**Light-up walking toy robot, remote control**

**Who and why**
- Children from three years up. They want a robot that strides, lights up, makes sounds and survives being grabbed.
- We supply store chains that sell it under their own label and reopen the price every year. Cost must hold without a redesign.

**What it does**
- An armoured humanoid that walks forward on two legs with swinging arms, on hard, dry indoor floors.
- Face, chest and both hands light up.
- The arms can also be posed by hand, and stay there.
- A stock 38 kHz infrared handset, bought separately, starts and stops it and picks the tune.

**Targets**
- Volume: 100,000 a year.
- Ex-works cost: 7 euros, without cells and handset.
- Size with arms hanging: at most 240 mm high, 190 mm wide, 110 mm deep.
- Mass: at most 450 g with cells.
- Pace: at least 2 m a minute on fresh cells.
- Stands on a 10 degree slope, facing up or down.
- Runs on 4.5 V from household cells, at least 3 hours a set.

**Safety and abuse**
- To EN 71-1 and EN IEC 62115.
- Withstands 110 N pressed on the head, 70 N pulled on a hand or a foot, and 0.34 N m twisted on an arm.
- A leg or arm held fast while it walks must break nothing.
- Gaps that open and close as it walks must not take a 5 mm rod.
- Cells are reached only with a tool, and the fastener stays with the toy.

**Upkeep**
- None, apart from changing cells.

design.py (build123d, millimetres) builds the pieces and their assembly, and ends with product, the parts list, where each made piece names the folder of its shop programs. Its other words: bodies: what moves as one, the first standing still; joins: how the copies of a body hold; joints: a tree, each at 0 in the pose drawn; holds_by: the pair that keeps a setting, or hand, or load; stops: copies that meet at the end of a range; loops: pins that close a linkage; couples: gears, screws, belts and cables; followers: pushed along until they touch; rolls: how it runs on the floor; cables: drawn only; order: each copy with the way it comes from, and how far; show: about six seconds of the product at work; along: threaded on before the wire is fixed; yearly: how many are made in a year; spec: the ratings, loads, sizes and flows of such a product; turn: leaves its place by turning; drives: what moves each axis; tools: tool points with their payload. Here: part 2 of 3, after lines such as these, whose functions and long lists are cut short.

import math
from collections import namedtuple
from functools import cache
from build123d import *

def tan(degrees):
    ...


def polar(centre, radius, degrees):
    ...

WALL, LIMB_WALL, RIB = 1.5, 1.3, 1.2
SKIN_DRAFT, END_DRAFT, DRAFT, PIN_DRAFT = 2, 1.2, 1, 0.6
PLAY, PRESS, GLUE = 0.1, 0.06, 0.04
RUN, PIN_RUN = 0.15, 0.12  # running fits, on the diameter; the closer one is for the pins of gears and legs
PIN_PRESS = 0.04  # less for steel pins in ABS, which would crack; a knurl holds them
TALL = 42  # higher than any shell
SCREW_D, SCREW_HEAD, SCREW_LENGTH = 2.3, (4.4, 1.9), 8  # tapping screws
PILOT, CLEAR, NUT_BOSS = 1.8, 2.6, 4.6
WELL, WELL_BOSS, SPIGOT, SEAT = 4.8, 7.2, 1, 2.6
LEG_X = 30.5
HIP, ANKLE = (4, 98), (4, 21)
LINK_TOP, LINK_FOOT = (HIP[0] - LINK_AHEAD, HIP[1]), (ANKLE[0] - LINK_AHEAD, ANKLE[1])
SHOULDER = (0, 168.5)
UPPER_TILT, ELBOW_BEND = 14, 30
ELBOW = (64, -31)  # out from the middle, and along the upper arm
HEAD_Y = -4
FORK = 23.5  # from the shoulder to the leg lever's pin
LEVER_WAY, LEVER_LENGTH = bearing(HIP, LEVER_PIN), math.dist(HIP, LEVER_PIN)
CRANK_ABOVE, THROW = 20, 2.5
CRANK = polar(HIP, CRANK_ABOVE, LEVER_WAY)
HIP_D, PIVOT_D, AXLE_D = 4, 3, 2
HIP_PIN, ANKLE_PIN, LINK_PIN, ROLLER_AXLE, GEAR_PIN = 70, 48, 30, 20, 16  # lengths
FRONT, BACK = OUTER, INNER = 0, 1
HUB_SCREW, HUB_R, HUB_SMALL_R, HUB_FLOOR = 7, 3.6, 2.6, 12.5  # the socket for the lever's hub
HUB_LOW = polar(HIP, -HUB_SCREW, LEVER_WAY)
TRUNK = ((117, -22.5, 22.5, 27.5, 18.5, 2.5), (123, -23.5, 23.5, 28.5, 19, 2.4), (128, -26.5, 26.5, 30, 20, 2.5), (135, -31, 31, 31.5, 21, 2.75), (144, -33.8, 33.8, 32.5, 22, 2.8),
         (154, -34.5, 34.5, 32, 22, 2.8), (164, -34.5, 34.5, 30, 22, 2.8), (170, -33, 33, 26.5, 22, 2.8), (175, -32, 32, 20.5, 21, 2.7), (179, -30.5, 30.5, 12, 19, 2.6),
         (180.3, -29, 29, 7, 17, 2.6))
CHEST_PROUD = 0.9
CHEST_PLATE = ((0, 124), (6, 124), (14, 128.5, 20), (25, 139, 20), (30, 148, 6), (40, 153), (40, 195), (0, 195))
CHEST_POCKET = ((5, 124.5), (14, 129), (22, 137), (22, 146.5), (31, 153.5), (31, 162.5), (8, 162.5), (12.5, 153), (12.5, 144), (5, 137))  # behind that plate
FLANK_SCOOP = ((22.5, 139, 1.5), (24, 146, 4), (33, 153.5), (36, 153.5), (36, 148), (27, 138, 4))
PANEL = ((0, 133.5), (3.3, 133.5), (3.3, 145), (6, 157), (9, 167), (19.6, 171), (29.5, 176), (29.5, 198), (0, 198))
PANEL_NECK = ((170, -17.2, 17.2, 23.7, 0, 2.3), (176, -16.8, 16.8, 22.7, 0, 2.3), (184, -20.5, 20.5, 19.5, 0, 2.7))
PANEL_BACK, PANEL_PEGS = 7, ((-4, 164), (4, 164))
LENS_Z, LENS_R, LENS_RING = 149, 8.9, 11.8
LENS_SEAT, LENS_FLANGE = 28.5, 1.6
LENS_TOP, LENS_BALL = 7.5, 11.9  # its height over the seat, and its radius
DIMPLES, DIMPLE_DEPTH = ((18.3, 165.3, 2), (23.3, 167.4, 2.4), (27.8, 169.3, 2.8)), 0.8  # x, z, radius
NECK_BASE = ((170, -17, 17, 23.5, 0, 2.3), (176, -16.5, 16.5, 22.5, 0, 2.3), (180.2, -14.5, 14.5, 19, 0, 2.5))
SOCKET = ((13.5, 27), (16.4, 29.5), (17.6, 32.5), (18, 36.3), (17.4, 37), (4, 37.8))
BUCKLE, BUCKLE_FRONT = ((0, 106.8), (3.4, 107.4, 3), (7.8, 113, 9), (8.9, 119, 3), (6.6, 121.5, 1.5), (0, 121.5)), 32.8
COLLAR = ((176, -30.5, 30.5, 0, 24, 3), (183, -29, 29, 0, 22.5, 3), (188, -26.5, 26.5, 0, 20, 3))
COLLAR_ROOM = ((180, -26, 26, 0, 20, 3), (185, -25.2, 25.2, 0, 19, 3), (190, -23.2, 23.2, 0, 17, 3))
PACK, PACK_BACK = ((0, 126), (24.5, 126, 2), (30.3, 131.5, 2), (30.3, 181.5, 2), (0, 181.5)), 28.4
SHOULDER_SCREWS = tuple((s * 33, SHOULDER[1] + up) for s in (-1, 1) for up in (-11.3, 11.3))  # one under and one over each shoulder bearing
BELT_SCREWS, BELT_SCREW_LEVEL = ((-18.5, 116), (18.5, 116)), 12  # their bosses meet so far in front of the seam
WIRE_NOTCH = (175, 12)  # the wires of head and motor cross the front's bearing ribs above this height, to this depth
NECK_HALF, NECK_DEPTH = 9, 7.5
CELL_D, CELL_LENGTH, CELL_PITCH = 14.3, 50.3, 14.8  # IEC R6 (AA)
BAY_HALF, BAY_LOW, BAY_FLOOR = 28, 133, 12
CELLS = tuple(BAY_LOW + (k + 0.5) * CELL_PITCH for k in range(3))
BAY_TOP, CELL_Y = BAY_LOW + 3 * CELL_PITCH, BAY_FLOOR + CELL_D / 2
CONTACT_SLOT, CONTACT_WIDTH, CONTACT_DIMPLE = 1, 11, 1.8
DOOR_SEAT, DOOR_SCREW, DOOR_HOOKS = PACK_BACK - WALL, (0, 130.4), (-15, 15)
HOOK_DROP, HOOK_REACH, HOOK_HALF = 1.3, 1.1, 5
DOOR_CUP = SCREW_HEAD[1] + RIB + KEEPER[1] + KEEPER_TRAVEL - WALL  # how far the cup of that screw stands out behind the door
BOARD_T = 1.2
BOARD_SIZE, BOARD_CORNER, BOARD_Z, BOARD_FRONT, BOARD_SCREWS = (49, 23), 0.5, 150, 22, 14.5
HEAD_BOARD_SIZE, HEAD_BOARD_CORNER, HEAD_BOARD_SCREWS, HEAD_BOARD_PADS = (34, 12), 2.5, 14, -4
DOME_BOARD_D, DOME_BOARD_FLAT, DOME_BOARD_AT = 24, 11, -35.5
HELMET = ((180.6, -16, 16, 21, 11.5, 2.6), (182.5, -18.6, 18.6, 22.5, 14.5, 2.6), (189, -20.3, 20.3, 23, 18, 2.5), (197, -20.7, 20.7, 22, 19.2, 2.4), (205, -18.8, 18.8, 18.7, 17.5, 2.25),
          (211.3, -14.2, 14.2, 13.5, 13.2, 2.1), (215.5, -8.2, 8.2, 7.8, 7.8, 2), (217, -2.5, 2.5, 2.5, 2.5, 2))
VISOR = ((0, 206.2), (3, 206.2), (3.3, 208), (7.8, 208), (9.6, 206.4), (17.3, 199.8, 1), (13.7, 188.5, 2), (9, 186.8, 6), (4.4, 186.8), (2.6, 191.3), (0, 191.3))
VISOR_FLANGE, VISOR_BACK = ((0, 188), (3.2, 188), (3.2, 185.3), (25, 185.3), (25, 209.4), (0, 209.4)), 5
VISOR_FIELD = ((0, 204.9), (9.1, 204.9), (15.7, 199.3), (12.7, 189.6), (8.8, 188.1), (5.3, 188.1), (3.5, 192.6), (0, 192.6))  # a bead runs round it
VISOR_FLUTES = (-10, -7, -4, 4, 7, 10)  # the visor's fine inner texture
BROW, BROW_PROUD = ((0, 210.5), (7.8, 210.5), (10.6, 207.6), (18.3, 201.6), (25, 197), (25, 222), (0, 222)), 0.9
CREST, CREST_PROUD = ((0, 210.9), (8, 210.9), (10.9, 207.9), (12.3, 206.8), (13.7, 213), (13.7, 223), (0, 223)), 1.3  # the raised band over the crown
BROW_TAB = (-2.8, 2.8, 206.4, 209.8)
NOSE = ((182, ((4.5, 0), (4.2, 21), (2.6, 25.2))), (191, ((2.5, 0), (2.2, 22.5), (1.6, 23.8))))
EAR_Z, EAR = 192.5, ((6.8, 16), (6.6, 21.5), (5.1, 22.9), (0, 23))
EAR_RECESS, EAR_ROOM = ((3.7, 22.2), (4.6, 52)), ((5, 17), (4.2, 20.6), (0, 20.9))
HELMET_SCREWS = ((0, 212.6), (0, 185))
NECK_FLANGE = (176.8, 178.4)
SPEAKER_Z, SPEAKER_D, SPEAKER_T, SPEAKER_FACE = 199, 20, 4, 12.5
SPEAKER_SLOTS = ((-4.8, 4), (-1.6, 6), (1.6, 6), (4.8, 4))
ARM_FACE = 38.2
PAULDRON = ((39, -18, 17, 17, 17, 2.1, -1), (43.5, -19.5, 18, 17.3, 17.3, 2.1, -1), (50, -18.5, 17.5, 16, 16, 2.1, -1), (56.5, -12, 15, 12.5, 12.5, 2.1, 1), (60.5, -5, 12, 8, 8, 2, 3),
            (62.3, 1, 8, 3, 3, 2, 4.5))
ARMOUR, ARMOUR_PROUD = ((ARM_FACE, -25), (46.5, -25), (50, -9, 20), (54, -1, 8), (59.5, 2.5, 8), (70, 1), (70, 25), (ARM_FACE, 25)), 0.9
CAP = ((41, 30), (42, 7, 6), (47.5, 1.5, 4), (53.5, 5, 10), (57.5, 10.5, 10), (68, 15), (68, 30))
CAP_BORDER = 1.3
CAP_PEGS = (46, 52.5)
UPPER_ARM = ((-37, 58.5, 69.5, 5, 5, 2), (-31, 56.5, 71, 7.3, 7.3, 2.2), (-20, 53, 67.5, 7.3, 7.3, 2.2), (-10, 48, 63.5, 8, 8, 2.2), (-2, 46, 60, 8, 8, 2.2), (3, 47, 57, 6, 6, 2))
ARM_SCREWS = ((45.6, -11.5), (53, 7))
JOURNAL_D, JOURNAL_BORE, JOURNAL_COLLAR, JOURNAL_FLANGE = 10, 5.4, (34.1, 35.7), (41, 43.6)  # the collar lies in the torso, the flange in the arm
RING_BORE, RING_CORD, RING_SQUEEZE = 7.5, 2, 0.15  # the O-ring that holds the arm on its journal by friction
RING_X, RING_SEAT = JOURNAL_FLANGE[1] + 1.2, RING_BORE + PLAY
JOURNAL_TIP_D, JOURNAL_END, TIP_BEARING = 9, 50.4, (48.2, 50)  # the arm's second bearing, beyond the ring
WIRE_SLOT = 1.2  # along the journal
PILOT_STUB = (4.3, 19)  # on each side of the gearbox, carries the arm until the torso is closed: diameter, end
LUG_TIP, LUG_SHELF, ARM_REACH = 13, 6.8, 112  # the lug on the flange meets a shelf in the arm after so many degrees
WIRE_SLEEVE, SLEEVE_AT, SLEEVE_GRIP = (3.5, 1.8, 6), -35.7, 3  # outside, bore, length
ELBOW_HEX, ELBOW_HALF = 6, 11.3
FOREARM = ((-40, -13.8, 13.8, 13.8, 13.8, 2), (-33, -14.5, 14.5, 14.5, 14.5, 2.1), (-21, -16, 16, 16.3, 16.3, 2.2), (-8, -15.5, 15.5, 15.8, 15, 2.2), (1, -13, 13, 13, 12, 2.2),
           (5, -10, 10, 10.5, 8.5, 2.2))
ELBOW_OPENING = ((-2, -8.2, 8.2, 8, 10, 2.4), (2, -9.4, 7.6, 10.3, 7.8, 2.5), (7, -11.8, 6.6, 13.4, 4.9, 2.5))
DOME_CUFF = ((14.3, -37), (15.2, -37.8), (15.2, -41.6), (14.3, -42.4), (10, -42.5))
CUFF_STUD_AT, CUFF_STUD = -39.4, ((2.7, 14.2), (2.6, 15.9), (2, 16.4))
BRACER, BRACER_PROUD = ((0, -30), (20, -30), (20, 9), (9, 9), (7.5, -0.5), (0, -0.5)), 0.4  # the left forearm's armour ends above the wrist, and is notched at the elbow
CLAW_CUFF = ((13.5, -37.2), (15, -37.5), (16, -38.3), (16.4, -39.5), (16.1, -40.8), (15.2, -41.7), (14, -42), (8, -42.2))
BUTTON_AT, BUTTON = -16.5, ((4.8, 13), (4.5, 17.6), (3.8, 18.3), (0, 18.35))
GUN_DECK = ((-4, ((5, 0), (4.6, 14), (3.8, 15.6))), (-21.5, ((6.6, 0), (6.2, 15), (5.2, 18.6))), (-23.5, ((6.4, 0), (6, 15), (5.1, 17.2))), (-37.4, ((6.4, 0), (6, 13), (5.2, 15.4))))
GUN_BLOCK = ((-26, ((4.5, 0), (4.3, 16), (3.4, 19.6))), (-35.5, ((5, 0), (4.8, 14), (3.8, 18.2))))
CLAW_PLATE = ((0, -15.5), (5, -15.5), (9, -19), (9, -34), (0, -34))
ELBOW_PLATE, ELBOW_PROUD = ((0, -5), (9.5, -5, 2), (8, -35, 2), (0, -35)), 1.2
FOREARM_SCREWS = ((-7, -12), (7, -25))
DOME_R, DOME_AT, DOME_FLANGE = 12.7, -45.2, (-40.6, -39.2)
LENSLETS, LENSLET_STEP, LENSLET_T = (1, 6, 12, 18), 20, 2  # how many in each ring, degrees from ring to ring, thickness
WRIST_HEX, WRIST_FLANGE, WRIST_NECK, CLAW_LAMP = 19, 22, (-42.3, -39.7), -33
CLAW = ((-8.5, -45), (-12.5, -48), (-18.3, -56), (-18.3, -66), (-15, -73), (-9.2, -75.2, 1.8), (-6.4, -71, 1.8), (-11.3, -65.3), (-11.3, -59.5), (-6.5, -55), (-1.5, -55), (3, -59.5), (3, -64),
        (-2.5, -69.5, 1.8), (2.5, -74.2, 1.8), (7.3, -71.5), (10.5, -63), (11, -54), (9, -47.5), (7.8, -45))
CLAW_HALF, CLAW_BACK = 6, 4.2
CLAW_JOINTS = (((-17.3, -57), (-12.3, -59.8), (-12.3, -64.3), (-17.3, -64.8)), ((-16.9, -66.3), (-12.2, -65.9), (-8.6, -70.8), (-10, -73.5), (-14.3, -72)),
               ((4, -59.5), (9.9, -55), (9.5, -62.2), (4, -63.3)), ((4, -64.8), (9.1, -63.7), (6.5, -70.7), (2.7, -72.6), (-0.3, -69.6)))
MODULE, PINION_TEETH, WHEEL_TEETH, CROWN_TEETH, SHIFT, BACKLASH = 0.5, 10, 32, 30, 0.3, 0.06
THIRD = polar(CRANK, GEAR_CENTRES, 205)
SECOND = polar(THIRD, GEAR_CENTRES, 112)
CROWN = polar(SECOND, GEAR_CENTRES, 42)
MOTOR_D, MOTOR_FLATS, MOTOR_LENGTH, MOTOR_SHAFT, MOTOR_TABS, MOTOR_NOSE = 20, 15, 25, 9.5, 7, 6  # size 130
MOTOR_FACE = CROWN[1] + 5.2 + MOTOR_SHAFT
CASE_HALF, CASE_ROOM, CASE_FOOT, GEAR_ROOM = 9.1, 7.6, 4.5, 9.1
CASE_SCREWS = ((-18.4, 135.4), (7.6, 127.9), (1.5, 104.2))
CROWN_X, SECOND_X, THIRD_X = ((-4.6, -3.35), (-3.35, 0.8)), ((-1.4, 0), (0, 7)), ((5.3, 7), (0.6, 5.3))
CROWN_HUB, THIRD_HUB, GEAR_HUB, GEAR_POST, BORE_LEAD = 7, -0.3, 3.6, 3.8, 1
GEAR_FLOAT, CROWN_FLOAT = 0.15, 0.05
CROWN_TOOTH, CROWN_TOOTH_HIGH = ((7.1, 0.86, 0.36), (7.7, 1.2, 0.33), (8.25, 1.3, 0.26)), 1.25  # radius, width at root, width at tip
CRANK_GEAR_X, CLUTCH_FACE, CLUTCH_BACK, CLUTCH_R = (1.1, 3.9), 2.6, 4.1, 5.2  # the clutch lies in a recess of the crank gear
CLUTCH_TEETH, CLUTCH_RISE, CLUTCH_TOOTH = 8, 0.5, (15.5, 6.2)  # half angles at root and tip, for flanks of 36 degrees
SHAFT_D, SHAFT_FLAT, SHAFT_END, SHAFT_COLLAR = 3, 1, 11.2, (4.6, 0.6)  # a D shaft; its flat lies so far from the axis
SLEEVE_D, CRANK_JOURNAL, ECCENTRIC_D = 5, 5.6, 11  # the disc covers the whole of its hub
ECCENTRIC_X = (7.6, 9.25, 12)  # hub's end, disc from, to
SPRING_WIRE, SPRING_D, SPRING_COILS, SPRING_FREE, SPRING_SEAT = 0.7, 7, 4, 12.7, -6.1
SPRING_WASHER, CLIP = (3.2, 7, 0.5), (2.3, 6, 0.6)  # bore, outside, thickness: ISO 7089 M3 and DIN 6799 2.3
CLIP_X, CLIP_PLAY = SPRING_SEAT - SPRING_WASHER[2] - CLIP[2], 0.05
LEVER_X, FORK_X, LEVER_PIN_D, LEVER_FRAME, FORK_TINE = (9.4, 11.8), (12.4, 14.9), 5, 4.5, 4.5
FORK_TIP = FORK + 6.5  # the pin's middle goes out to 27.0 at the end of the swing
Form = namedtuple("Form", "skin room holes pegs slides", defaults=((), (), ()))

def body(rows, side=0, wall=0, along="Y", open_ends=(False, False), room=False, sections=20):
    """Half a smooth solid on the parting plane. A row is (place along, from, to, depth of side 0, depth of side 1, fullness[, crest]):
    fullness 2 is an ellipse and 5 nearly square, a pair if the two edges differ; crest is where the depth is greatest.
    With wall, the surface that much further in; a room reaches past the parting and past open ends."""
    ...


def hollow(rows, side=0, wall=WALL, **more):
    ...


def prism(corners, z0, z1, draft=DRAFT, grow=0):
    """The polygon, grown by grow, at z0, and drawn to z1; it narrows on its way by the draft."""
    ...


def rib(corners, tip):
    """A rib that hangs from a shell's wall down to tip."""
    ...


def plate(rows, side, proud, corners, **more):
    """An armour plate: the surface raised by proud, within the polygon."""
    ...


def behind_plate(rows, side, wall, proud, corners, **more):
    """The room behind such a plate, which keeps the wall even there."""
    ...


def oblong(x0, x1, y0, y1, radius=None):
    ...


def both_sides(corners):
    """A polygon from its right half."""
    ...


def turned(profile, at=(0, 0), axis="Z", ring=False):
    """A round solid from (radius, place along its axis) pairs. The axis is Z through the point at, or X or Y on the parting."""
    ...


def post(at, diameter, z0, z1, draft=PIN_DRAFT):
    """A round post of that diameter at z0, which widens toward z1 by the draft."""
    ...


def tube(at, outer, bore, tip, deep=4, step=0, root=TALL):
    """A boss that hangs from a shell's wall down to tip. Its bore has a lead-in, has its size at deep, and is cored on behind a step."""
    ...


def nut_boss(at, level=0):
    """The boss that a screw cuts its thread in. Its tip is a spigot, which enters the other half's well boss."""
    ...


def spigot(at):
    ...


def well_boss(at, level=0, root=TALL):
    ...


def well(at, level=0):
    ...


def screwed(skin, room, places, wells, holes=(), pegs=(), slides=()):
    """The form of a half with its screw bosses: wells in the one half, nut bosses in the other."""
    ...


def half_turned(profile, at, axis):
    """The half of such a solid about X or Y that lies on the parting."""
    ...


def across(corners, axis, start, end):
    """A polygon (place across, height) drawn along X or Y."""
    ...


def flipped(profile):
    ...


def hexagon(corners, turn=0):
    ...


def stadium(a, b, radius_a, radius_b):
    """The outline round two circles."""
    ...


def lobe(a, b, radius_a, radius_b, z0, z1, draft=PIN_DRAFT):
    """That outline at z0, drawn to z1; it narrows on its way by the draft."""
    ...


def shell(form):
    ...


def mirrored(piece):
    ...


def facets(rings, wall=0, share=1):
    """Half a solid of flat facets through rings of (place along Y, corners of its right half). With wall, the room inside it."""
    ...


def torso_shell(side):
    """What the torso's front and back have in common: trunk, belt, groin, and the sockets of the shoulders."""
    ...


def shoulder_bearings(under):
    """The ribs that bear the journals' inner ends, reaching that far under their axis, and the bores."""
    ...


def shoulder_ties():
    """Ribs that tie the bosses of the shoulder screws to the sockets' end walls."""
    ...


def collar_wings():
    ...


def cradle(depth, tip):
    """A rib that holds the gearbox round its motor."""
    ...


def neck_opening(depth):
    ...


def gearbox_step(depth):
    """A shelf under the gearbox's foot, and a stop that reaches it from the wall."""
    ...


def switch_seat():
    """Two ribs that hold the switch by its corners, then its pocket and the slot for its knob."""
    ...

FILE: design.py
def dimples():
    chest, found = body(TRUNK, FRONT, -CHEST_PROUD), []
    for x, z, radius in DIMPLES:
        spot, normal = max(chest.find_intersection_points(Axis((x, z, 0), (0, 0, 1))), key=lambda hit: hit[0].Z)
        ball = (radius**2 + DIMPLE_DEPTH**2) / (2 * DIMPLE_DEPTH)
        centre = spot + normal * (ball - DIMPLE_DEPTH)
        found += [Pos(s * centre.X, centre.Y, centre.Z) * Rot(0, s * 60, 0) * Rot(0, -90, 0) * Solid.make_sphere(ball) for s in (1, -1)]
    return found


def panel_outline(grow=0):
    return prism(both_sides(PANEL), -2, TALL + 1, 0, grow) + post((0, LENS_Z), 2 * (LENS_RING + grow), -2, TALL + 1, 0)


@cache
def torso_front_form():
    common_skin, common_room = torso_shell(FRONT)
    (ribs, bores), (switch_ribs, switch_room) = shoulder_bearings(6.3), switch_seat()
    scoops = [prism([(s * c[0], *c[1:]) for c in FLANK_SCOOP], -2, TALL + 1, -DRAFT) for s in (1, -1)]
    with BuildPart() as skin:
        add(body(TRUNK, FRONT, -CHEST_PROUD) & (prism(both_sides(CHEST_PLATE), -1, TALL) - panel_outline(0.15) - scoops))
        add(dimples(), mode=Mode.SUBTRACT)
        add(common_skin)
        add(body(NECK_BASE))
        add(collar_wings())
        add([prism(both_sides(BUCKLE), 20, BUCKLE_FRONT - 1.2, grow=0.2), prism(both_sides(BUCKLE), BUCKLE_FRONT - 1.2, BUCKLE_FRONT, 40)])
    with BuildPart() as room:
        add(common_room)
        add(hollow(NECK_BASE, open_ends=(True, False)))
        add([behind_plate(TRUNK, FRONT, WALL, CHEST_PROUD, [(s * x, z) for x, z in CHEST_POCKET]) for s in (1, -1)])
        add(prism(both_sides(BUCKLE), 24, BUCKLE_FRONT - 1.8, grow=-2))
        notch = prism(oblong(-20, 20, WIRE_NOTCH[0], 190), -3, WIRE_NOTCH[1])
        add([*(bearing_rib - notch for bearing_rib in ribs), *switch_ribs, *gearbox_step(CASE_FOOT - LINK_TOP[0])], mode=Mode.SUBTRACT)
        add([rib(oblong(s * 4.4, s * (4.4 + RIB), 167, 171), MOTOR_D / 2 + WALL + 1.5 * PLAY - CROWN[0]) for s in (1, -1)], mode=Mode.SUBTRACT)
        add([*(nut_boss(at, BELT_SCREW_LEVEL) for at in BELT_SCREWS), *map(nut_boss, SHOULDER_SCREWS)], mode=Mode.SUBTRACT)
        add(shoulder_ties(), mode=Mode.SUBTRACT)
        add([tube((s * BOARD_SCREWS, BOARD_Z), NUT_BOSS, PILOT, BOARD_FRONT) for s in (1, -1)], mode=Mode.SUBTRACT)
        add(post((0, LENS_Z), 2 * LENS_R + 3.4, LENS_SEAT, TALL), mode=Mode.SUBTRACT)
        add([*bores, *switch_room, neck_opening(NECK_DEPTH - HEAD_Y)])
        add(prism(oblong(-16, 16, HIP[1] - HIP_D / 2 - PLAY, HIP[1] + HIP_D / 2 + PLAY), -1, HIP_D / 2 + PLAY - LINK_TOP[0], 0))
    holes = [post((0, LENS_Z), 2 * LENS_R, LENS_SEAT - 1, TALL, 0), *(post(at, 2.2, 26, TALL, 0) for at in PANEL_PEGS)]
    return Form(skin.part, room.part, holes, [*map(spigot, SHOULDER_SCREWS)])


def make_torso_front():
    return shell(torso_front_form())


@cache
def chest_panel_form():
    with BuildPart() as skin:
        add(body(TRUNK, FRONT, -1.25) & panel_outline())
        add(prism(oblong(-40, 40, 120, 200), -1, PANEL_BACK, 0), mode=Mode.SUBTRACT)
    with BuildPart() as room:
        add(Pos(0, 0, GLUE) * body(TRUNK, FRONT))
        add(body(PANEL_NECK))
        add([turned([(r + PLAY, s * (x - PLAY)) for r, x in ((9, 23.5), *SOCKET[:3])], SHOULDER, "X") for s in (1, -1)])
        add([post(at, 2.2, 27.3, TALL, 0) for at in PANEL_PEGS], mode=Mode.SUBTRACT)
        add(post((0, LENS_Z), 2 * LENS_R + 0.6, 20, 36, -DRAFT))
    return Form(skin.part, room.part)


def make_chest_panel():
    return shell(chest_panel_form())


def make_chest_lens():
    """A hollow ball cap on a short collar, glued into the chest from behind by its flange."""
    centre = (0, LENS_TOP - LENS_BALL)
    with BuildPart() as lens:
        with BuildSketch(Plane.XZ):
            with BuildLine():
                outer, inner = (CenterArc(centre, radius, 87, start - 87) for radius, start in ((LENS_BALL, 42.3), (LENS_BALL - WALL, 44.5)))
                Polyline(outer @ 1, (LENS_R - GLUE, 2.6), (LENS_R - GLUE, 0), (LENS_R + LENS_FLANGE, 0), (LENS_R + LENS_FLANGE, -RIB), (LENS_R - 1.4, -RIB), inner @ 1)
                Polyline(outer @ 0, (0, (outer @ 0).Y), (0, (inner @ 0).Y), inner @ 0)
            make_face()
        revolve(axis=Axis.Z)
    return lens.part


def door_outline():
    return both_sides(((0, 126.4), (23.5, 126.4), (BAY_HALF + 0.8, 131.7), (BAY_HALF + 0.8, BAY_TOP - 0.2), (0, BAY_TOP - 0.2)))


def cell_bay():
    """The bay for three cells: troughs, ribs that hold the contacts, and the seat of the door."""
    with BuildPart() as bay:
        add(prism(oblong(-BAY_HALF, BAY_HALF, BAY_LOW, BAY_TOP), BAY_FLOOR, TALL, -PIN_DRAFT))
        for k in range(4):
            z = BAY_LOW + k * CELL_PITCH
            add([prism(oblong(s * (BAY_HALF - CONTACT_SLOT - 1.3), s * (BAY_HALF - CONTACT_SLOT), z - 3.2, z + 3.2), BAY_FLOOR - 1, CELL_Y + 3, 0.5) for s in (1, -1)], mode=Mode.SUBTRACT)
            if 0 < k < 3:
                add(prism(oblong(-17, 17, z - 0.65, z + 0.65), BAY_FLOOR - 1, BAY_FLOOR + 3.5), mode=Mode.SUBTRACT)
        add(prism(oblong(-BAY_HALF - 1, BAY_HALF + 1, 120, BAY_TOP + 0.1), DOOR_SEAT, TALL, 0))
        for x, z in ((BAY_HALF - 0.9, CELLS[0]), (0.9 - BAY_HALF, CELLS[2])):
            add(prism(oblong(x - 0.9, x + 0.9, z - 1.6, z + 1.6), BAY_FLOOR - WALL - 0.5, BAY_FLOOR + 0.5, 0))
        add(prism(oblong(-WELL_BOSS / 2 - 0.3, WELL_BOSS / 2 + 0.3, 120, BAY_LOW + 1), DOOR_SEAT - DOOR_CUP, TALL, 0))
        add(post(DOOR_SCREW, PILOT - 0.1, DOOR_SEAT - SCREW_LENGTH - 1.2, DOOR_SEAT, PIN_DRAFT))
    return bay.part


@cache
def torso_back_form():
    common_skin, common_room = torso_shell(BACK)
    (ribs, bores), (switch_ribs, switch_room) = shoulder_bearings(11), switch_seat()
    under_bay = BAY_FLOOR - WALL
    with BuildPart() as skin:
        add(common_skin)
        add(prism(both_sides(PACK), 0, PACK_BACK, PIN_DRAFT))
        add(body(COLLAR, BACK))
    with BuildPart() as room:
        add(common_room)
        add(prism(oblong(-22.5, 22.5, 127.6, BAY_LOW), 5, DOOR_SEAT - WALL) - post(DOOR_SCREW, NUT_BOSS + 0.4, DOOR_SEAT - SCREW_LENGTH - 2.2, TALL)
            - prism(oblong(-5.3, 5.3, 120, 140), DOOR_SEAT - DOOR_CUP - WALL, TALL, 0))
        add(prism(oblong(-BAY_HALF - WALL, BAY_HALF + WALL, BAY_LOW - WALL, 183), under_bay, TALL, -PIN_DRAFT), mode=Mode.SUBTRACT)
        add([*ribs, *switch_ribs, cradle(MOTOR_D / 2 + WALL + 2 * PLAY + CROWN[0], 2), *gearbox_step(HIP[0] + CASE_FOOT)], mode=Mode.SUBTRACT)
        add([*(well_boss(at, -BELT_SCREW_LEVEL) for at in BELT_SCREWS), *map(well_boss, SHOULDER_SCREWS)], mode=Mode.SUBTRACT)
        add([rib(oblong(x - 2.2, x + 2.2, z + s * 2.7, z + s * 5.8), -2) for x, z in BELT_SCREWS for s in (1, -1)], mode=Mode.SUBTRACT)
        add(prism(oblong(25, BAY_HALF + 0.5, CELLS[0] - 2.8, CELLS[0] + 2.8), -1, under_bay - 0.01))
        add([prism(oblong(x - HOOK_HALF - 0.3, x + HOOK_HALF + 0.3, BAY_TOP - 0.8, BAY_TOP + HOOK_REACH + 0.35), -1, DOOR_SEAT - 1.2, PIN_DRAFT) for x in DOOR_HOOKS])
        add([*bores, *switch_room, neck_opening(NECK_DEPTH + HEAD_Y), body(COLLAR_ROOM, BACK, room=True)])
        add(prism(oblong(-16, 16, HUB_LOW[1] - HUB_SMALL_R - 0.6, HIP[1] + HUB_R + 0.4), -1, HUB_LOW[0] + HUB_SMALL_R + 1.3, PIN_DRAFT))
    holes = [cell_bay(), *(well(at, -BELT_SCREW_LEVEL) for at in BELT_SCREWS), *map(well, SHOULDER_SCREWS)]
    return Form(skin.part, room.part, holes, [well_boss(at, -BELT_SCREW_LEVEL, 0) - well(at, -BELT_SCREW_LEVEL) for at in BELT_SCREWS])


def make_torso_back():
    return shell(torso_back_form())


def make_battery_door():
    """Swings on its two hooks, which lie in the bay's wall. A sunk screw keeps children from the cells.
    As the screw is undone, the washer on its thread lifts the door with it, so both stay in the door."""
    back, front, under = BAY_TOP - 1.2, BAY_TOP - 0.2, -HOOK_DROP - RIB
    hook = ((back, 0.5), (front, 0.5), (front, -HOOK_DROP), (BAY_TOP + HOOK_REACH, -HOOK_DROP), (BAY_TOP + HOOK_REACH, under), (back + 0.6, under), (back, under + 0.6))
    seat = WALL - SCREW_HEAD[1]
    with BuildPart() as door:
        add(prism(door_outline(), 0, WALL))
        add([across(hook, "X", x - HOOK_HALF, x + HOOK_HALF) for x in DOOR_HOOKS])
        add([prism(oblong(-8, 8, z - 0.5, z + 0.5, 0.4), WALL - 0.2, WALL + 0.5, 10) for z in (137, 139.5, 142)])
        add(post(DOOR_SCREW, WELL_BOSS, -DOOR_CUP, 0))
        add(turned([(WELL / 2, -DOOR_CUP), (WELL / 2, seat - RIB), (CLEAR / 2, seat - RIB), (CLEAR / 2, seat), (WELL / 2, seat), (WELL / 2, WALL)], DOOR_SCREW), mode=Mode.SUBTRACT)
    return door.part


# ---------------------------------------------------------------- head
@cache
def helmet_form(side):
    """The front has the visor's window, brow and nose guard; the back has the speaker and carries the head board."""
    ear, neck = (0, EAR_Z), oblong(-NECK_HALF, NECK_HALF, NECK_FLANGE[0] + 0.3, 182)
    with BuildPart() as skin:
        add(body(HELMET, side))
        if side == FRONT:
            add(plate(HELMET, side, BROW_PROUD, both_sides(BROW)))
            add(plate(HELMET, side, BROW_PROUD + 0.2, oblong(*BROW_TAB)))
            add(plate(HELMET, side, CREST_PROUD, both_sides(CREST)))
            add(facets(NOSE))
        else:
            add(plate(HELMET, side, BROW_PROUD, oblong(-25, 25, BROW[4][1] + 1.5, 222)))
            add(plate(HELMET, side, CREST_PROUD, oblong(-CREST[4][0], CREST[4][0], CREST[3][1], 223)))
        add([half_turned(profile, ear, "X") for profile in (EAR, flipped(EAR))])
        add([prism(neck, 0, NECK_DEPTH, PIN_DRAFT), prism(oblong(-NECK_HALF - 2, NECK_HALF + 2, *NECK_FLANGE), 0, NECK_DEPTH - 1, PIN_DRAFT)])
    with BuildPart() as room:
        add(hollow(HELMET, side))
        add(behind_plate(HELMET, side, WALL, BROW_PROUD, oblong(-25, 25, BROW[0][1] if side == FRONT else BROW[4][1] + 1.5, 222)))
        add(turned([*flipped(EAR_ROOM[::-1]), *EAR_ROOM], ear, "X"))
        add(prism(oblong(WALL - NECK_HALF, NECK_HALF - WALL, 174, 184), -1, NECK_DEPTH - WALL))
        if side == FRONT:
            add(rib(oblong(-1.7, 1.7, HELMET[0][0], HELMET_SCREWS[1][1] - 1.3), NECK_DEPTH - WALL), mode=Mode.SUBTRACT)
            add(prism(both_sides(VISOR), 4, 27, PIN_DRAFT, 0.1))
        else:
            add(post((0, SPEAKER_Z), SPEAKER_D + 2 * RIB, SPEAKER_FACE - 3, TALL, SKIN_DRAFT), mode=Mode.SUBTRACT)
            add([well_boss(at) for at in HELMET_SCREWS], mode=Mode.SUBTRACT)
            add(rib(oblong(-HEAD_BOARD_SCREWS + 1.3, HEAD_BOARD_SCREWS - 1.3, SPEAKER_Z - 1.7, SPEAKER_Z + 1.7), SPEAKER_FACE - 2.5), mode=Mode.SUBTRACT)
            seat = SPEAKER_D / 2 + GLUE
            add(turned([(seat + 0.25, -1), (seat, SPEAKER_FACE), (seat - 1, SPEAKER_FACE), (seat - 2, TALL)], (0, SPEAKER_Z)) & hollow(HELMET, side))
            add([tube((s * HEAD_BOARD_SCREWS, SPEAKER_Z), NUT_BOSS, PILOT, 0) for s in (1, -1)], mode=Mode.SUBTRACT)
    slides = [(turned(EAR_RECESS, ear, "X"), "+X"), (turned(flipped(EAR_RECESS), ear, "X"), "-X")]
    if side == FRONT:
        return screwed(skin.part, room.part, HELMET_SCREWS, False, slides=slides)
    slots = [lobe((-half, SPEAKER_Z + z), (half, SPEAKER_Z + z), 0.7, 0.7, 14, 24, -DRAFT) for z, half in SPEAKER_SLOTS]
    return Form(skin.part, room.part, [*slots, *map(well, HELMET_SCREWS)], slides=slides)


def make_helmet_front():
    return shell(helmet_form(FRONT))


def make_helmet_back():
    return shell(helmet_form(BACK))


@cache
def visor_form():
    """Fills the helmet's window from inside, with a flange behind it. Flutes on its back spread the light."""
    with BuildPart() as skin:
        add(Pos(0, 0, -GLUE) * hollow(HELMET, FRONT) & prism(both_sides(VISOR_FLANGE), VISOR_BACK, TALL, PIN_DRAFT))
        field = prism(both_sides(VISOR_FIELD), VISOR_BACK, 28, -DRAFT) - body(HELMET, FRONT, 0.6)
        add((body(HELMET, FRONT, 0.25) & prism(both_sides(VISOR), VISOR_BACK + 1, 27, PIN_DRAFT, -0.03)) - field)
    with BuildPart() as room:
        add(hollow(HELMET, FRONT, WALL + 1.2))
        add([prism(oblong(x - 0.55, x + 0.55, 191, 203), 0, TALL, -PIN_DRAFT) - hollow(HELMET, FRONT, WALL + 1.7) for x in VISOR_FLUTES], mode=Mode.SUBTRACT)
    return Form(skin.part, room.part)


def make_visor():
    return shell(visor_form())


# ---------------------------------------------------------------- arms
@cache
def upper_arm_form(side):
    """Pauldron and upper arm. Its halves close round the shoulder journal, with a bearing on each side of the friction ring, and round the wires' sleeve;
    two hexagons key the forearm on it."""
    x, y = ELBOW
    stub = [(y + a, b) for a, b in hexagon(ELBOW_HEX)[:4]]
    with BuildPart() as skin:
        add(body(PAULDRON, side, along="X"))
        add(plate(PAULDRON, side, ARMOUR_PROUD, ARMOUR, along="X"))
        add(body(UPPER_ARM, side))
        add(across([(a, round(b, 6)) for a, b in stub], "X", x - ELBOW_HALF, x + ELBOW_HALF))
    with BuildPart() as room:
        add(hollow(PAULDRON, side, LIMB_WALL, along="X"))
        add(behind_plate(PAULDRON, side, LIMB_WALL, ARMOUR_PROUD, ARMOUR, along="X"))
        add(hollow(UPPER_ARM, side, LIMB_WALL, open_ends=(True, False)))
        add([rib(oblong(ARM_FACE, JOURNAL_FLANGE[0] - 0.4, -LUG_SHELF - 0.5, 7.5), -2), rib(oblong(RING_X - 0.8, RING_X + 1, -LUG_SHELF - 0.5, 7.5), -2),
             rib(oblong(*TIP_BEARING, -LUG_SHELF - 0.5, 7.5), -2) - post(ARM_SCREWS[1], WELL + 0.4 if side == BACK else PILOT + 1, -3, TALL + 1, 0),
             rib(oblong(ARM_FACE - 0.5, TIP_BEARING[1] - 0.5, -LUG_SHELF - WALL, -LUG_SHELF), -2), rib(oblong(x - 8, x + 8, SLEEVE_AT - 0.7, SLEEVE_AT + 0.7), -2)], mode=Mode.SUBTRACT)
        if side == FRONT:
            add(rib(oblong(TIP_BEARING[1] - 1, ARM_SCREWS[1][0] - 0.8, JOURNAL_TIP_D / 2 + 0.6, 7.3), 0.5) - post(ARM_SCREWS[1], PILOT + 1, -3, TALL + 1, 0), mode=Mode.SUBTRACT)
        journal, ring = JOURNAL_D / 2 + PLAY, RING_SEAT / 2 + RING_CORD * (1 - RING_SQUEEZE)
        add(turned([(journal, 36), (journal, JOURNAL_FLANGE[0] + 1), (ring, JOURNAL_FLANGE[0] + 1), (ring, RING_X + 2)], axis="X"))
        add(turned([((JOURNAL_TIP_D + RUN) / 2, TIP_BEARING[0] - 1), ((JOURNAL_TIP_D + RUN) / 2, JOURNAL_END + 0.5)], axis="X"))
        add(turned([(SLEEVE_GRIP / 2, SLEEVE_AT - 2), (SLEEVE_GRIP / 2, SLEEVE_AT + 2)], (x, 0), "Y"))
        add([turned([(1.3, 12), (1.3, 22)], (at, 0), "Y") for at in CAP_PEGS])
    return screwed(skin.part, room.part, ARM_SCREWS, side == BACK)


@cache
def make_left_upper_arm_front():
    return shell(upper_arm_form(FRONT))


@cache
def make_right_upper_arm_back():
    return shell(upper_arm_form(BACK))


def make_right_upper_arm_front():
    return mirrored(make_left_upper_arm_front())


def make_left_upper_arm_back():
    return mirrored(make_right_upper_arm_back())


def cap_parting(grow=0):
    """What lies within the cap's outline, seen from the front; the cap is drawn with the arm's length along Z."""
    return Plane.XZ * prism(CAP, -TALL, TALL, 0, grow)


@cache
def cap_form():
    def pauldron(proud):
        half = Plane.XZ * body(PAULDRON, FRONT, -ARMOUR_PROUD - proud, along="X")
        return half + half.mirror(Plane.XZ)

    with BuildPart() as skin:
        add(pauldron(1.8) & cap_parting())
        add(cap_parting(-CAP_BORDER) - pauldron(1.35), mode=Mode.SUBTRACT)
    pegs = [turned([(1.1, 14.5), (1.3, 15), (1.3, 30)], (at, 0)) for at in CAP_PEGS]
    return Form(skin.part, Pos(0, 0, GLUE) * pauldron(0) - pegs, pegs=[peg & pauldron(0.6) for peg in pegs])


def make_shoulder_cap():
    return shell(cap_form())

@cache
def forearm_form(side, dome):
    """The left forearm traps the dome and its lamp board, the right one the claw and its lamp."""
    with BuildPart() as skin:
        add(body(FOREARM, side))
        if dome:
            add(plate(FOREARM, side, BRACER_PROUD, both_sides(BRACER)))
        add(half_turned(DOME_CUFF if dome else CLAW_CUFF, (0, 0), "Y"))
        if dome:
            add([half_turned(profile, (0, CUFF_STUD_AT), "X") for profile in (CUFF_STUD, flipped(CUFF_STUD))])
        add([half_turned(profile, (0, BUTTON_AT), "X") for profile in (BUTTON, flipped(BUTTON))])
        if side == BACK:
            add(plate(FOREARM, side, ELBOW_PROUD, both_sides(ELBOW_PLATE)))
        elif dome:
            add(facets(GUN_DECK))
            add(facets(GUN_BLOCK))
        else:
            add(body(FOREARM, side, -0.5) & (prism(oblong(-12, 12, -35, -1, 3), -1, TALL) - prism(both_sides(CLAW_PLATE), -2, TALL + 1, -DRAFT, 1.2)))
    with BuildPart() as room:
        add(hollow(FOREARM, side, LIMB_WALL))
        if dome:
            add(behind_plate(FOREARM, side, LIMB_WALL, BRACER_PROUD, both_sides(BRACER)))
        if side == BACK:
            add(behind_plate(FOREARM, side, LIMB_WALL, ELBOW_PROUD, both_sides(ELBOW_PLATE)))
        add([rib(oblong(s * 9.6, s * 20, -4.2, 8), -2) for s in (1, -1)], mode=Mode.SUBTRACT)
        if dome:
            if side == FRONT:
                add(facets(GUN_BLOCK, WALL))
            add(rib(oblong(-20, 20, -45, DOME_BOARD_AT + BOARD_T + RIB), -2), mode=Mode.SUBTRACT)
            land, groove, flange = DOME_BOARD_D / 2 - 1.2, DOME_BOARD_D / 2 + PLAY, DOME_R + 1.1
            add(turned([(land, -30), (land, DOME_BOARD_AT + BOARD_T + 0.05), (groove, DOME_BOARD_AT + BOARD_T + 0.03), (groove, DOME_BOARD_AT - 0.03), (land, DOME_BOARD_AT - 0.05),
                        (land, DOME_BOARD_AT - RIB), (DOME_R - 0.5, DOME_BOARD_AT - RIB - 0.1), (DOME_R - 0.5, DOME_FLANGE[1] + 0.07), (flange, DOME_FLANGE[1] + 0.05),
                        (flange, DOME_FLANGE[0] - 0.05), (DOME_R + PLAY, DOME_FLANGE[0] - 0.07), (DOME_R + PLAY, -46)], axis="Y"))
            if side == FRONT:
                add(rib(oblong(-6, 6, DOME_BOARD_AT - 0.5, DOME_BOARD_AT + BOARD_T + 0.5), DOME_BOARD_FLAT + PLAY), mode=Mode.SUBTRACT)
        else:
            add(rib(oblong(-20, 20, CLAW_LAMP - 2, CLAW_LAMP + 1.1), -2), mode=Mode.SUBTRACT)
            add(turned([(2, CLAW_LAMP + 3), (2, CLAW_LAMP + 0.03), (3, CLAW_LAMP + 0.03), (3, CLAW_LAMP - 1.03), (2.55, CLAW_LAMP - 1.03), (2.55, CLAW_LAMP - 4)], axis="Y"))
            add(turned([(WRIST_FLANGE / 2 + 0.6, WRIST_NECK[1] + 3), (WRIST_FLANGE / 2 + 0.6, WRIST_NECK[1] + 0.05), (0, WRIST_NECK[1] - 0.45)], axis="Y"))
            add(across(hexagon(WRIST_HEX + 2 * PLAY), "Y", -46, -38))
        opening = body(ELBOW_OPENING, side, room=True)
        add(opening if dome == (side == FRONT) else opening.mirror(Plane.YZ))
        add(across(hexagon(ELBOW_HEX + PLAY, ELBOW_BEND), "X", -ELBOW_HALF - PLAY, ELBOW_HALF + PLAY))
    recess = ((2.7, 17.7), (3.4, TALL + 10))
    slides = [(turned(recess, (0, BUTTON_AT), "X"), "+X"), (turned(flipped(recess), (0, BUTTON_AT), "X"), "-X")]
    places = [(-x, y) if side == BACK else (x, y) for x, y in FOREARM_SCREWS]
    return screwed(skin.part, room.part, places, side == BACK, slides=slides)


def make_left_forearm_front():
    return shell(forearm_form(FRONT, True))


def make_left_forearm_back():
    return shell(forearm_form(BACK, True))


def make_right_forearm_front():
    return shell(forearm_form(FRONT, False))


def make_right_forearm_back():
    return shell(forearm_form(BACK, False))


def half_ball(radius, foot):
    """A half ball on a skirt that widens down to foot."""
    skirt = radius - foot * tan(DRAFT)
    with BuildPart(mode=Mode.PRIVATE) as ball:
        with BuildSketch(Plane.XZ):
            with BuildLine():
                arc = CenterArc((0, 0), radius, 0, 90)
                Polyline(arc @ 1, (0, foot), (skirt, foot), arc @ 0)
            make_face()
        revolve(axis=Axis.Z)
    return ball.part


def make_dome():
    """A smooth ball outside, with a honeycomb of flats inside its crown. Each flat and the ball over it make a lens of 22 focal length;
    the lamps lie about that far behind, so each lens throws a spot of each colour."""
    rim, shoulder = DOME_AT - DOME_FLANGE[1], DOME_AT - DOME_FLANGE[0]
    core = half_ball(DOME_R - WALL, rim - 1)
    for ring, count in enumerate(LENSLETS):
        for k in range(count):
            way = Vector(0, 0, 1).rotate(Axis.Y, ring * LENSLET_STEP).rotate(Axis.Z, k * 360 / count)
            core = core.split(Plane(way * (DOME_R - PLAY - LENSLET_T), z_dir=way), Keep.BOTTOM)
    with BuildPart() as dome:
        add(half_ball(DOME_R - PLAY, shoulder - 0.5))
        add(turned([(DOME_R + 1, rim), (DOME_R + 1, shoulder)]))
        add(core, mode=Mode.SUBTRACT)
    return dome.part


def claw_bore():
    return turned([(5.2, -47), (6.4, -44), (7.2, 20)], axis="Y")


def make_claw():
    """A fixed two-jaw claw, cored from its back. A hexagon keys its wrist in the cuff."""
    low, high = WRIST_NECK
    with BuildPart() as claw:
        add([prism(CLAW, 0, CLAW_HALF - 1, 3), prism(CLAW, 0, -CLAW_BACK, 3)])
        add(prism(CLAW, CLAW_HALF - 1, CLAW_HALF, 40, -0.3))
        add([prism(corners, CLAW_HALF - 0.5, CLAW_HALF + 0.8, 20, -0.2) for corners in CLAW_JOINTS])
        add(turned([(4.6, CLAW_HALF - 1.2), (4.4, CLAW_HALF + 1.6), (3.3, CLAW_HALF + 2.6), (0, CLAW_HALF + 3)], (-3, -50)))
        add(turned([(5, -48.5), (9, -46.5), (9.8, low - 0.25), (0, low + 0.15)], axis="Y"))
        add(across(hexagon(WRIST_HEX), "Y", low - 0.5, high + 0.5))
        add(turned([(0, high - 0.35), (WRIST_FLANGE / 2, high + 0.1), (WRIST_FLANGE / 2, high + 1.4), (0, high + 1.9)], axis="Y"))
        add(prism(CLAW[1:-1], -12, CLAW_HALF - 1.6, DRAFT, -1.6), mode=Mode.SUBTRACT)
        add(claw_bore(), mode=Mode.SUBTRACT)
    return claw.part


def journal_bore():
    return turned([(JOURNAL_BORE / 2 - 0.35, FORK_X[0] - 1), (JOURNAL_BORE / 2, JOURNAL_END), (JOURNAL_BORE / 2 + 0.5, 90)], axis="X")


def make_arm_lever():
    """The hollow shoulder journal, with the fork that the leg lever's pin works, the groove of the friction ring, and the arm's stop lug.
    A collar takes the pull on the arm. The hand's wires are laid into it through a slot, and leave it by a window."""
    radius, seat, slot, (inner, outer) = JOURNAL_D / 2, RING_SEAT / 2, LEVER_PIN_D / 2 + PLAY, JOURNAL_FLANGE
    fork = ((slot + FORK_TINE + 0.3, 0), (slot + FORK_TINE, 6 - FORK), (slot + 2.2, -FORK_TIP))
    tip = JOURNAL_TIP_D / 2
    with BuildPart() as lever:
        add(turned([(0, JOURNAL_COLLAR[0] - 0.1), (7, JOURNAL_COLLAR[0]), (7, JOURNAL_COLLAR[1] - 0.1), (0, JOURNAL_COLLAR[1])], axis="X"))
        add(turned([(radius, FORK_X[0]), (radius, inner - 0.05), (6.3, inner), (6.3, outer - 0.05), (seat, outer), (seat, RING_X + 1.4), (tip, RING_X + 1.45),
                    (tip, JOURNAL_END - 0.4), (tip - 0.4, JOURNAL_END - 0.1), (0, JOURNAL_END)], axis="X"))
        add(prism(oblong(*FORK_X, -9, 9), 0, -FORK_TIP - 1, PIN_DRAFT) & across(both_sides(fork), "X", 10, 17))
        add(across([(-slot - 0.13, -FORK_TIP - 2), (-slot, 3.5 - FORK), (0, 4.7 - FORK), (slot, 3.5 - FORK), (slot + 0.13, -FORK_TIP - 2)], "X", 10, 17), mode=Mode.SUBTRACT)
        add(prism(oblong(inner + 0.08, outer - 0.08, -6, 6), 0, LUG_TIP + 1, PIN_DRAFT) & across(both_sides(((5, 2), (2, LUG_TIP))), "X", inner - 1, outer + 1))
        add(prism(oblong(20, 32, -2, 2, 1), -radius - 1, -0.5), mode=Mode.SUBTRACT)
        add(prism(oblong(30, JOURNAL_END + 1, -WIRE_SLOT / 2, WIRE_SLOT / 2), -0.5, -radius - 3, -PIN_DRAFT), mode=Mode.SUBTRACT)
        add(journal_bore(), mode=Mode.SUBTRACT)
    return lever.part


# ---------------------------------------------------------------- gearbox
def half_tooth(teeth, shift, radius):
    """Half the angle, in radians, that an involute tooth of 20 degrees fills at that radius."""
    def involute(angle):
        return math.tan(angle) - angle

    pitch, pressure = MODULE * teeth / 2, math.radians(20)
    thick = MODULE * (math.pi / 2 + 2 * shift * math.tan(pressure)) - BACKLASH
    return thick / (2 * pitch) + involute(pressure) - involute(math.acos(min(pitch * math.cos(pressure) / radius, 1)))


def spur(teeth, z0, z1):
    """A spur gear with a tooth on +X. Pinions are shifted out, and wheels in."""
    shift = SHIFT if teeth == PINION_TEETH else -SHIFT
    pitch = MODULE * teeth / 2
    root, tip = pitch - MODULE * (1.35 - shift), pitch + MODULE * (shift + (0.9 if shift > 0 else 1.1))
    start = max(root, pitch * math.cos(math.radians(20)))
    edges = []
    for k in range(teeth):
        def spot(radius, side, tooth=k):
            return Vector(*polar((0, 0), radius, tooth * 360 / teeth + side * math.degrees(half_tooth(teeth, shift, radius))), z0)

        edges += [Edge.make_three_point_arc(*(spot(r, side) for r in (start, (start + tip) / 2, tip))) for side in (-1, 1)]
        edges += [Edge.make_line(spot(tip, -1), spot(tip, 1)), Edge.make_line(spot(root, 1), spot(root, -1, k + 1))]
        if start > root:
            edges += [Edge.make_line(spot(root, side), spot(start, side)) for side in (-1, 1)]
    return Solid.extrude(Face(Wire(edges)), (0, 0, z1 - z0))


def face_teeth(count, sections, base, top, turn=0):
    """Teeth that stand on a wheel's face, through sections of (radius, width at base, width at top)."""
    under = base - math.copysign(0.2, top - base)
    tooth = Solid.make_loft([Wire.make_polygon([(r, -a / 2, under), (r, a / 2, under), (r, a / 2, base), (r, b / 2, top), (r, -b / 2, top), (r, -a / 2, base)]) for r, a, b in sections], ruled=True)
    return [Rot(0, 0, turn + k * 360 / count) * tooth for k in range(count)]


def pin_bore(back, end):
    """A running bore for a gear pin, with a long lead-in at the gear's back, which holds grease, and a short one at its end."""
    radius, way = (AXLE_D + PIN_RUN) / 2, math.copysign(1, end - back)
    return turned([(radius + 0.2, back), (radius, back + way * BORE_LEAD), (radius, end - way * 0.2), (radius + 0.2, end)])


def make_motor_pinion():
    with BuildPart() as pinion:
        add(spur(PINION_TEETH, 0, 5))
        add(turned([(1 - PRESS / 2, 0), (1 - PRESS / 2, 4.7), (1.15, 5)]), mode=Mode.SUBTRACT)
    return pinion.part


def make_crown_gear():
    """A long hub keeps it square on its pin, and a rib of the case backs it behind the motor's pinion."""
    (back, face), (_, end) = CROWN_X
    with BuildPart() as gear:
        add(turned([(8.35, back), (8.35, face)]))
        add(face_teeth(CROWN_TEETH, CROWN_TOOTH, face, face + CROWN_TOOTH_HIGH))
        add([spur(PINION_TEETH, face, end), post((0, 0), GEAR_HUB - 0.2, CROWN_HUB, end, SKIN_DRAFT)])
        add(pin_bore(back, CROWN_HUB), mode=Mode.SUBTRACT)
    return gear.part


def make_second_gear():
    wheel, pinion = SECOND_X
    with BuildPart() as gear:
        add([spur(WHEEL_TEETH, *wheel), spur(PINION_TEETH, *pinion)])
        add(pin_bore(wheel[0], pinion[1]), mode=Mode.SUBTRACT)
    return gear.part


def make_third_gear():
    wheel, pinion = THIRD_X
    with BuildPart() as gear:
        add([spur(WHEEL_TEETH, *wheel), spur(PINION_TEETH, *pinion), post((0, 0), GEAR_HUB, THIRD_HUB, pinion[0], 0)])
        add(pin_bore(wheel[1], THIRD_HUB), mode=Mode.SUBTRACT)
    return gear.part


def clutch_teeth(base, top, turn):
    return face_teeth(CLUTCH_TEETH, [(r, *(2 * r * tan(half) for half in CLUTCH_TOOTH)) for r in (3.3, 4.9)], base, top, turn)


def make_crank_gear():
    """Turns freely on the clutch's greased sleeve. The spring holds its face teeth in the clutch's, until a leg is held fast."""
    back, face = CRANK_GEAR_X
    with BuildPart() as gear:
        add(spur(WHEEL_TEETH, back, face))
        add(post((0, 0), 2 * CLUTCH_R + 1, CLUTCH_FACE, face, DRAFT), mode=Mode.SUBTRACT)
        add(clutch_teeth(CLUTCH_FACE, CLUTCH_FACE + CLUTCH_RISE, 0))
        Cylinder((SLEEVE_D + RUN) / 2, 10, mode=Mode.SUBTRACT)
    return gear.part


def beyond_flat(flat):
    return prism(oblong(flat, SHAFT_D, -SHAFT_D, SHAFT_D), -TALL, TALL, 0)


def shaft_seat(mouth, end):
    """A press seat for the crank shaft, with its flat and a lead-in."""
    radius, lead_in = (SHAFT_D - PRESS) / 2, mouth + math.copysign(0.3, end - mouth)
    return turned([(radius + 0.3, mouth), (radius, lead_in), (radius, end)]) - (beyond_flat(SHAFT_FLAT - PRESS / 2) & post((0, 0), 2 * SHAFT_D, lead_in, end, 0))


def make_clutch():
    """Is pressed on up to the shaft's collar."""
    face = CLUTCH_FACE + CLUTCH_RISE + 0.01
    with BuildPart() as clutch:
        add(turned([(SLEEVE_D / 2 - 0.3, -2), (SLEEVE_D / 2 - 0.05, -1.7), (SLEEVE_D / 2, face), (CLUTCH_R, face), (CLUTCH_R, CLUTCH_BACK)]))
        add(clutch_teeth(face, face - CLUTCH_RISE, 180 / CLUTCH_TEETH))
        add(shaft_seat(CLUTCH_BACK, -3), mode=Mode.SUBTRACT)
    return clutch.part


def make_clutch_spring():
    """It presses with 13.5 N, and with 14.7 N as the teeth ride over. The clutch then slips at 95 N mm with a friction of 0.2, and at 70 to 130 between 0.12 and 0.28."""
    with BuildPart() as spring:
        with BuildSketch():
            Circle(SPRING_D / 2)
            Circle(SPRING_D / 2 - SPRING_WIRE, mode=Mode.SUBTRACT)
        extrude(amount=CRANK_GEAR_X[0] - SPRING_SEAT)
    return spring.part


def shaft_profile():
    """The crank shaft as it is headed, round."""
    radius, (collar, thick) = SHAFT_D / 2, SHAFT_COLLAR
    return [(radius - 0.3, -SHAFT_END), (radius, 0.3 - SHAFT_END), (radius, CLUTCH_BACK), (collar / 2, CLUTCH_BACK), (collar / 2, CLUTCH_BACK + thick), (radius, CLUTCH_BACK + thick),
            (radius, SHAFT_END - 0.3), (radius - 0.3, SHAFT_END)]


def make_crank_shaft():
    """Its collar and the clip in its groove take the spring's thrust. Its one flat sets the eccentrics half a turn apart; with a knurl it carries the torque."""
    groove, _, thick = CLIP
    with BuildPart() as shaft:
        add(turned(shaft_profile()))
        add(turned([(groove / 2, CLIP_X), (SHAFT_D, CLIP_X), (SHAFT_D, CLIP_X + thick + CLIP_PLAY), (groove / 2, CLIP_X + thick + CLIP_PLAY)], ring=True), mode=Mode.SUBTRACT)
        add(beyond_flat(SHAFT_FLAT), mode=Mode.SUBTRACT)
    return shaft.part


def make_eccentric():
    """Its hub is the crank's journal in the case; its disc runs in the leg lever's slot. It is pressed on until the shaft meets the floor of its bore."""
    hub, back, face = ECCENTRIC_X
    with BuildPart() as eccentric:
        add(turned([(CRANK_JOURNAL / 2 - 0.25, hub), (CRANK_JOURNAL / 2, hub + 0.25), (CRANK_JOURNAL / 2, back)]))
        add(turned([(ECCENTRIC_D / 2, back), (ECCENTRIC_D / 2, face - 0.3), (ECCENTRIC_D / 2 - 0.3, face)], (0, THROW)))
        add(shaft_seat(hub, SHAFT_END), mode=Mode.SUBTRACT)
    return eccentric.part


@cache
def case_form(left):
    """Half the gearbox. The motor stands in its top, and both hip pins are pressed through its foot."""
    motor = oblong(CROWN[0] - MOTOR_D / 2, CROWN[0] + MOTOR_D / 2, MOTOR_FACE, MOTOR_FACE + MOTOR_LENGTH)
    shin = [polar(LINK_TOP, CASE_FOOT - 0.2, 200), polar(HIP, CASE_FOOT - 0.2, -10), (CRANK[0] + 8, CRANK[1]), (THIRD[0] - 6, THIRD[1] - 4)]
    gears = (CRANK, THIRD, SECOND, CROWN)
    ends = (THIRD_X[0][1], SECOND_X[1][1], CROWN_HUB) if left else (-THIRD_HUB, -SECOND_X[0][0], -CROWN_X[0][0])
    stub, stub_end = PILOT_STUB
    with BuildPart() as skin:
        add([post(at, 2 * (GEAR_ROOM + 1.3), 0, CASE_HALF, -DRAFT) for at in gears])
        add([post(at, WELL_BOSS + 0.3, 0, CASE_HALF, -DRAFT) for at in CASE_SCREWS])
        add([prism(motor, 0, CASE_HALF, grow=WALL + PLAY), prism(oblong(CROWN[0] - 5.5, CROWN[0] + 5.5, CROWN[1], MOTOR_FACE), 0, CASE_HALF)])
        add([lobe(LINK_TOP, HIP, CASE_FOOT, CASE_FOOT, 0, CASE_HALF, DRAFT), prism(shin, 0, CASE_HALF)])
        add(turned([(stub / 2 + 0.1, CASE_HALF - 0.5), (stub / 2, stub_end - 0.5), (stub / 2 - 0.4, stub_end)], SHOULDER))
    with BuildPart() as room:
        add([post(at, 2 * GEAR_ROOM, -1, CASE_ROOM, -DRAFT) for at in gears])
        add([prism(motor, -1, CASE_ROOM, PIN_DRAFT, 0.13), prism(oblong(CROWN[0] - 4, CROWN[0] + 4, CROWN[1], MOTOR_FACE - WALL), -1, CASE_ROOM)])
        add(prism(shin, -1, CASE_ROOM, grow=-WALL))
        add([post(at, WELL_BOSS, -2, CASE_HALF) for at in CASE_SCREWS], mode=Mode.SUBTRACT)
        add([post(at, 2 * CASE_FOOT - 1.6, -2, CASE_HALF) for at in (HIP, LINK_TOP)], mode=Mode.SUBTRACT)
        add([post(at, GEAR_POST, end + GEAR_FLOAT, CASE_HALF) for at, end in zip(gears[1:], ends)], mode=Mode.SUBTRACT)
        if not left:
            add(rib(oblong(CROWN[0] - RIB / 2, CROWN[0] + RIB / 2, CROWN[1] + 1.5, CROWN[1] + 6.5), ends[2] + CROWN_FLOAT), mode=Mode.SUBTRACT)
        add([post(at, AXLE_D, GEAR_PIN / 2 + PLAY, -1) for at in gears[1:]])
        add([turned([(HIP_D / 2 + 0.3, -1), (HIP_D / 2 + 0.2, CASE_HALF - 4.5), ((HIP_D - PIN_PRESS) / 2, CASE_HALF - 3.9), ((HIP_D - PIN_PRESS) / 2, CASE_HALF)], at) for at in (HIP, LINK_TOP)])
        add([post(at, WELL, -1, SPIGOT, 0) if left else post(at, PILOT - 0.1, CASE_ROOM, -1) for at in CASE_SCREWS])
        add(turned([(MOTOR_NOSE / 2 + 0.03, MOTOR_FACE - 3), (MOTOR_NOSE / 2 + 0.03, MOTOR_FACE + 1)], (CROWN[0], 0), "Y"))
        add(prism(oblong(CROWN[0] - 8.4, CROWN[0] + 8.4, MOTOR_FACE + 20, MOTOR_FACE + MOTOR_LENGTH + 3), -1, 5.2))
    holes = [post(CRANK, CRANK_JOURNAL + RUN, CASE_ROOM - 1, TALL, 0), post(SHOULDER, stub - 2.3, CASE_HALF + 0.5, TALL), *(map(well, CASE_SCREWS) if left else ())]
    return Form(skin.part, room.part, holes, () if left else [*map(spigot, CASE_SCREWS)])


def make_gearbox_left():
    return shell(case_form(True))


def make_gearbox_right():
    return mirrored(shell(case_form(False)))


def make_leg_lever():
    """Its hub is keyed and screwed into the leg. The eccentric runs in its slot, and its pin works the arm's fork."""
    back, face = LEVER_X
    slot, frame = ECCENTRIC_D / 2 + PLAY, ECCENTRIC_D / 2 + LEVER_FRAME
    low, high = (0, CRANK_ABOVE - THROW - PLAY), (0, CRANK_ABOVE + THROW + PLAY)
    with BuildPart() as lever:
        with BuildSketch(Plane.XY.offset(back)):
            add([stadium((0, -HUB_SCREW), (0, 0), 3.2, 4.6), stadium((0, 0), low, 4.6, frame), stadium(low, high, frame, frame), stadium(high, (0, LEVER_LENGTH), frame, 3.8)])
            add(stadium(low, high, slot, slot), mode=Mode.SUBTRACT)
        extrude(amount=face - back)
        add(lobe(low, high, slot + 0.3, slot + 0.3, back, back + 0.3, 45), mode=Mode.SUBTRACT)
        add(lobe((0, 0), (0, -HUB_SCREW), HUB_R + 0.06, HUB_SMALL_R + 0.06, face, LEG_X - HUB_FLOOR))
        add(turned([(LEVER_PIN_D / 2, face), (LEVER_PIN_D / 2, FORK_X[1] - 0.2), (LEVER_PIN_D / 2 - 0.3, FORK_X[1] + 0.1)], (0, LEVER_LENGTH)))
        add([turned([(HIP_D / 2 + 0.5, back), ((HIP_D + PIN_RUN) / 2, back + 0.5), ((HIP_D + PIN_RUN) / 2, LEG_X)]), post((0, -HUB_SCREW), PILOT, back, LEG_X, 0),
             post((0, LEVER_LENGTH), 2.2, back, LEG_X, 0)], mode=Mode.SUBTRACT)
    return lever.part


# ---------------------------------------------------------------- boards, bare
def oblong_board(size, corner, screws):
    with BuildPart() as board:
        with BuildSketch():
            chamfer(Rectangle(*size).vertices(), corner)
            with GridLocations(2 * screws, 0, 2, 1):
                Circle(CLEAR / 2, mode=Mode.SUBTRACT)
        extrude(amount=BOARD_T)
    return board.part


def make_main_board():
    return oblong_board(BOARD_SIZE, BOARD_CORNER, BOARD_SCREWS)


def make_head_board():
    return oblong_board(HEAD_BOARD_SIZE, HEAD_BOARD_CORNER, HEAD_BOARD_SCREWS)


def make_dome_board():
    with BuildPart() as board:
        with BuildSketch():
            Circle(DOME_BOARD_D / 2)
            split(bisect_by=Plane.XZ.offset(-DOME_BOARD_FLAT))
        extrude(amount=BOARD_T)
    return board.part


# ---------------------------------------------------------------- pins
def round_part(profile):
    with BuildPart() as part:
        add(turned(profile))
    return part.part


def pin_profile(diameter, length):
    radius, end = diameter / 2, diameter / (5 if diameter == HIP_D else 10)
    return [(radius - end, 0), (radius, end), (radius, length - end), (radius - end, length)]


def make_hip_pin():
    """Hardened, and knurled where it sits in the gearbox."""
    return round_part(pin_profile(HIP_D, HIP_PIN))


def make_ankle_pin():
    """Knurled where it sits in the instep."""
    return round_part(pin_profile(PIVOT_D, ANKLE_PIN))


def make_link_pin():
    """Knurled where it sits in the link."""
    return round_part(pin_profile(PIVOT_D, LINK_PIN))


# ---------------------------------------------------------------- bought parts
def make_screw():
    head, high = SCREW_HEAD
    with BuildPart() as screw:
        add(turned([(0.25, -SCREW_LENGTH), (SCREW_D / 2, 1.8 - SCREW_LENGTH), (SCREW_D / 2, 0), (head / 2, 0), (head / 2, 1.1), (1.45, high)]))
        with BuildSketch(Plane.XY.offset(high)):
            Rectangle(2.2, 0.5)
            Rectangle(0.5, 2.2)
        extrude(amount=-1, mode=Mode.SUBTRACT)
    return screw.part
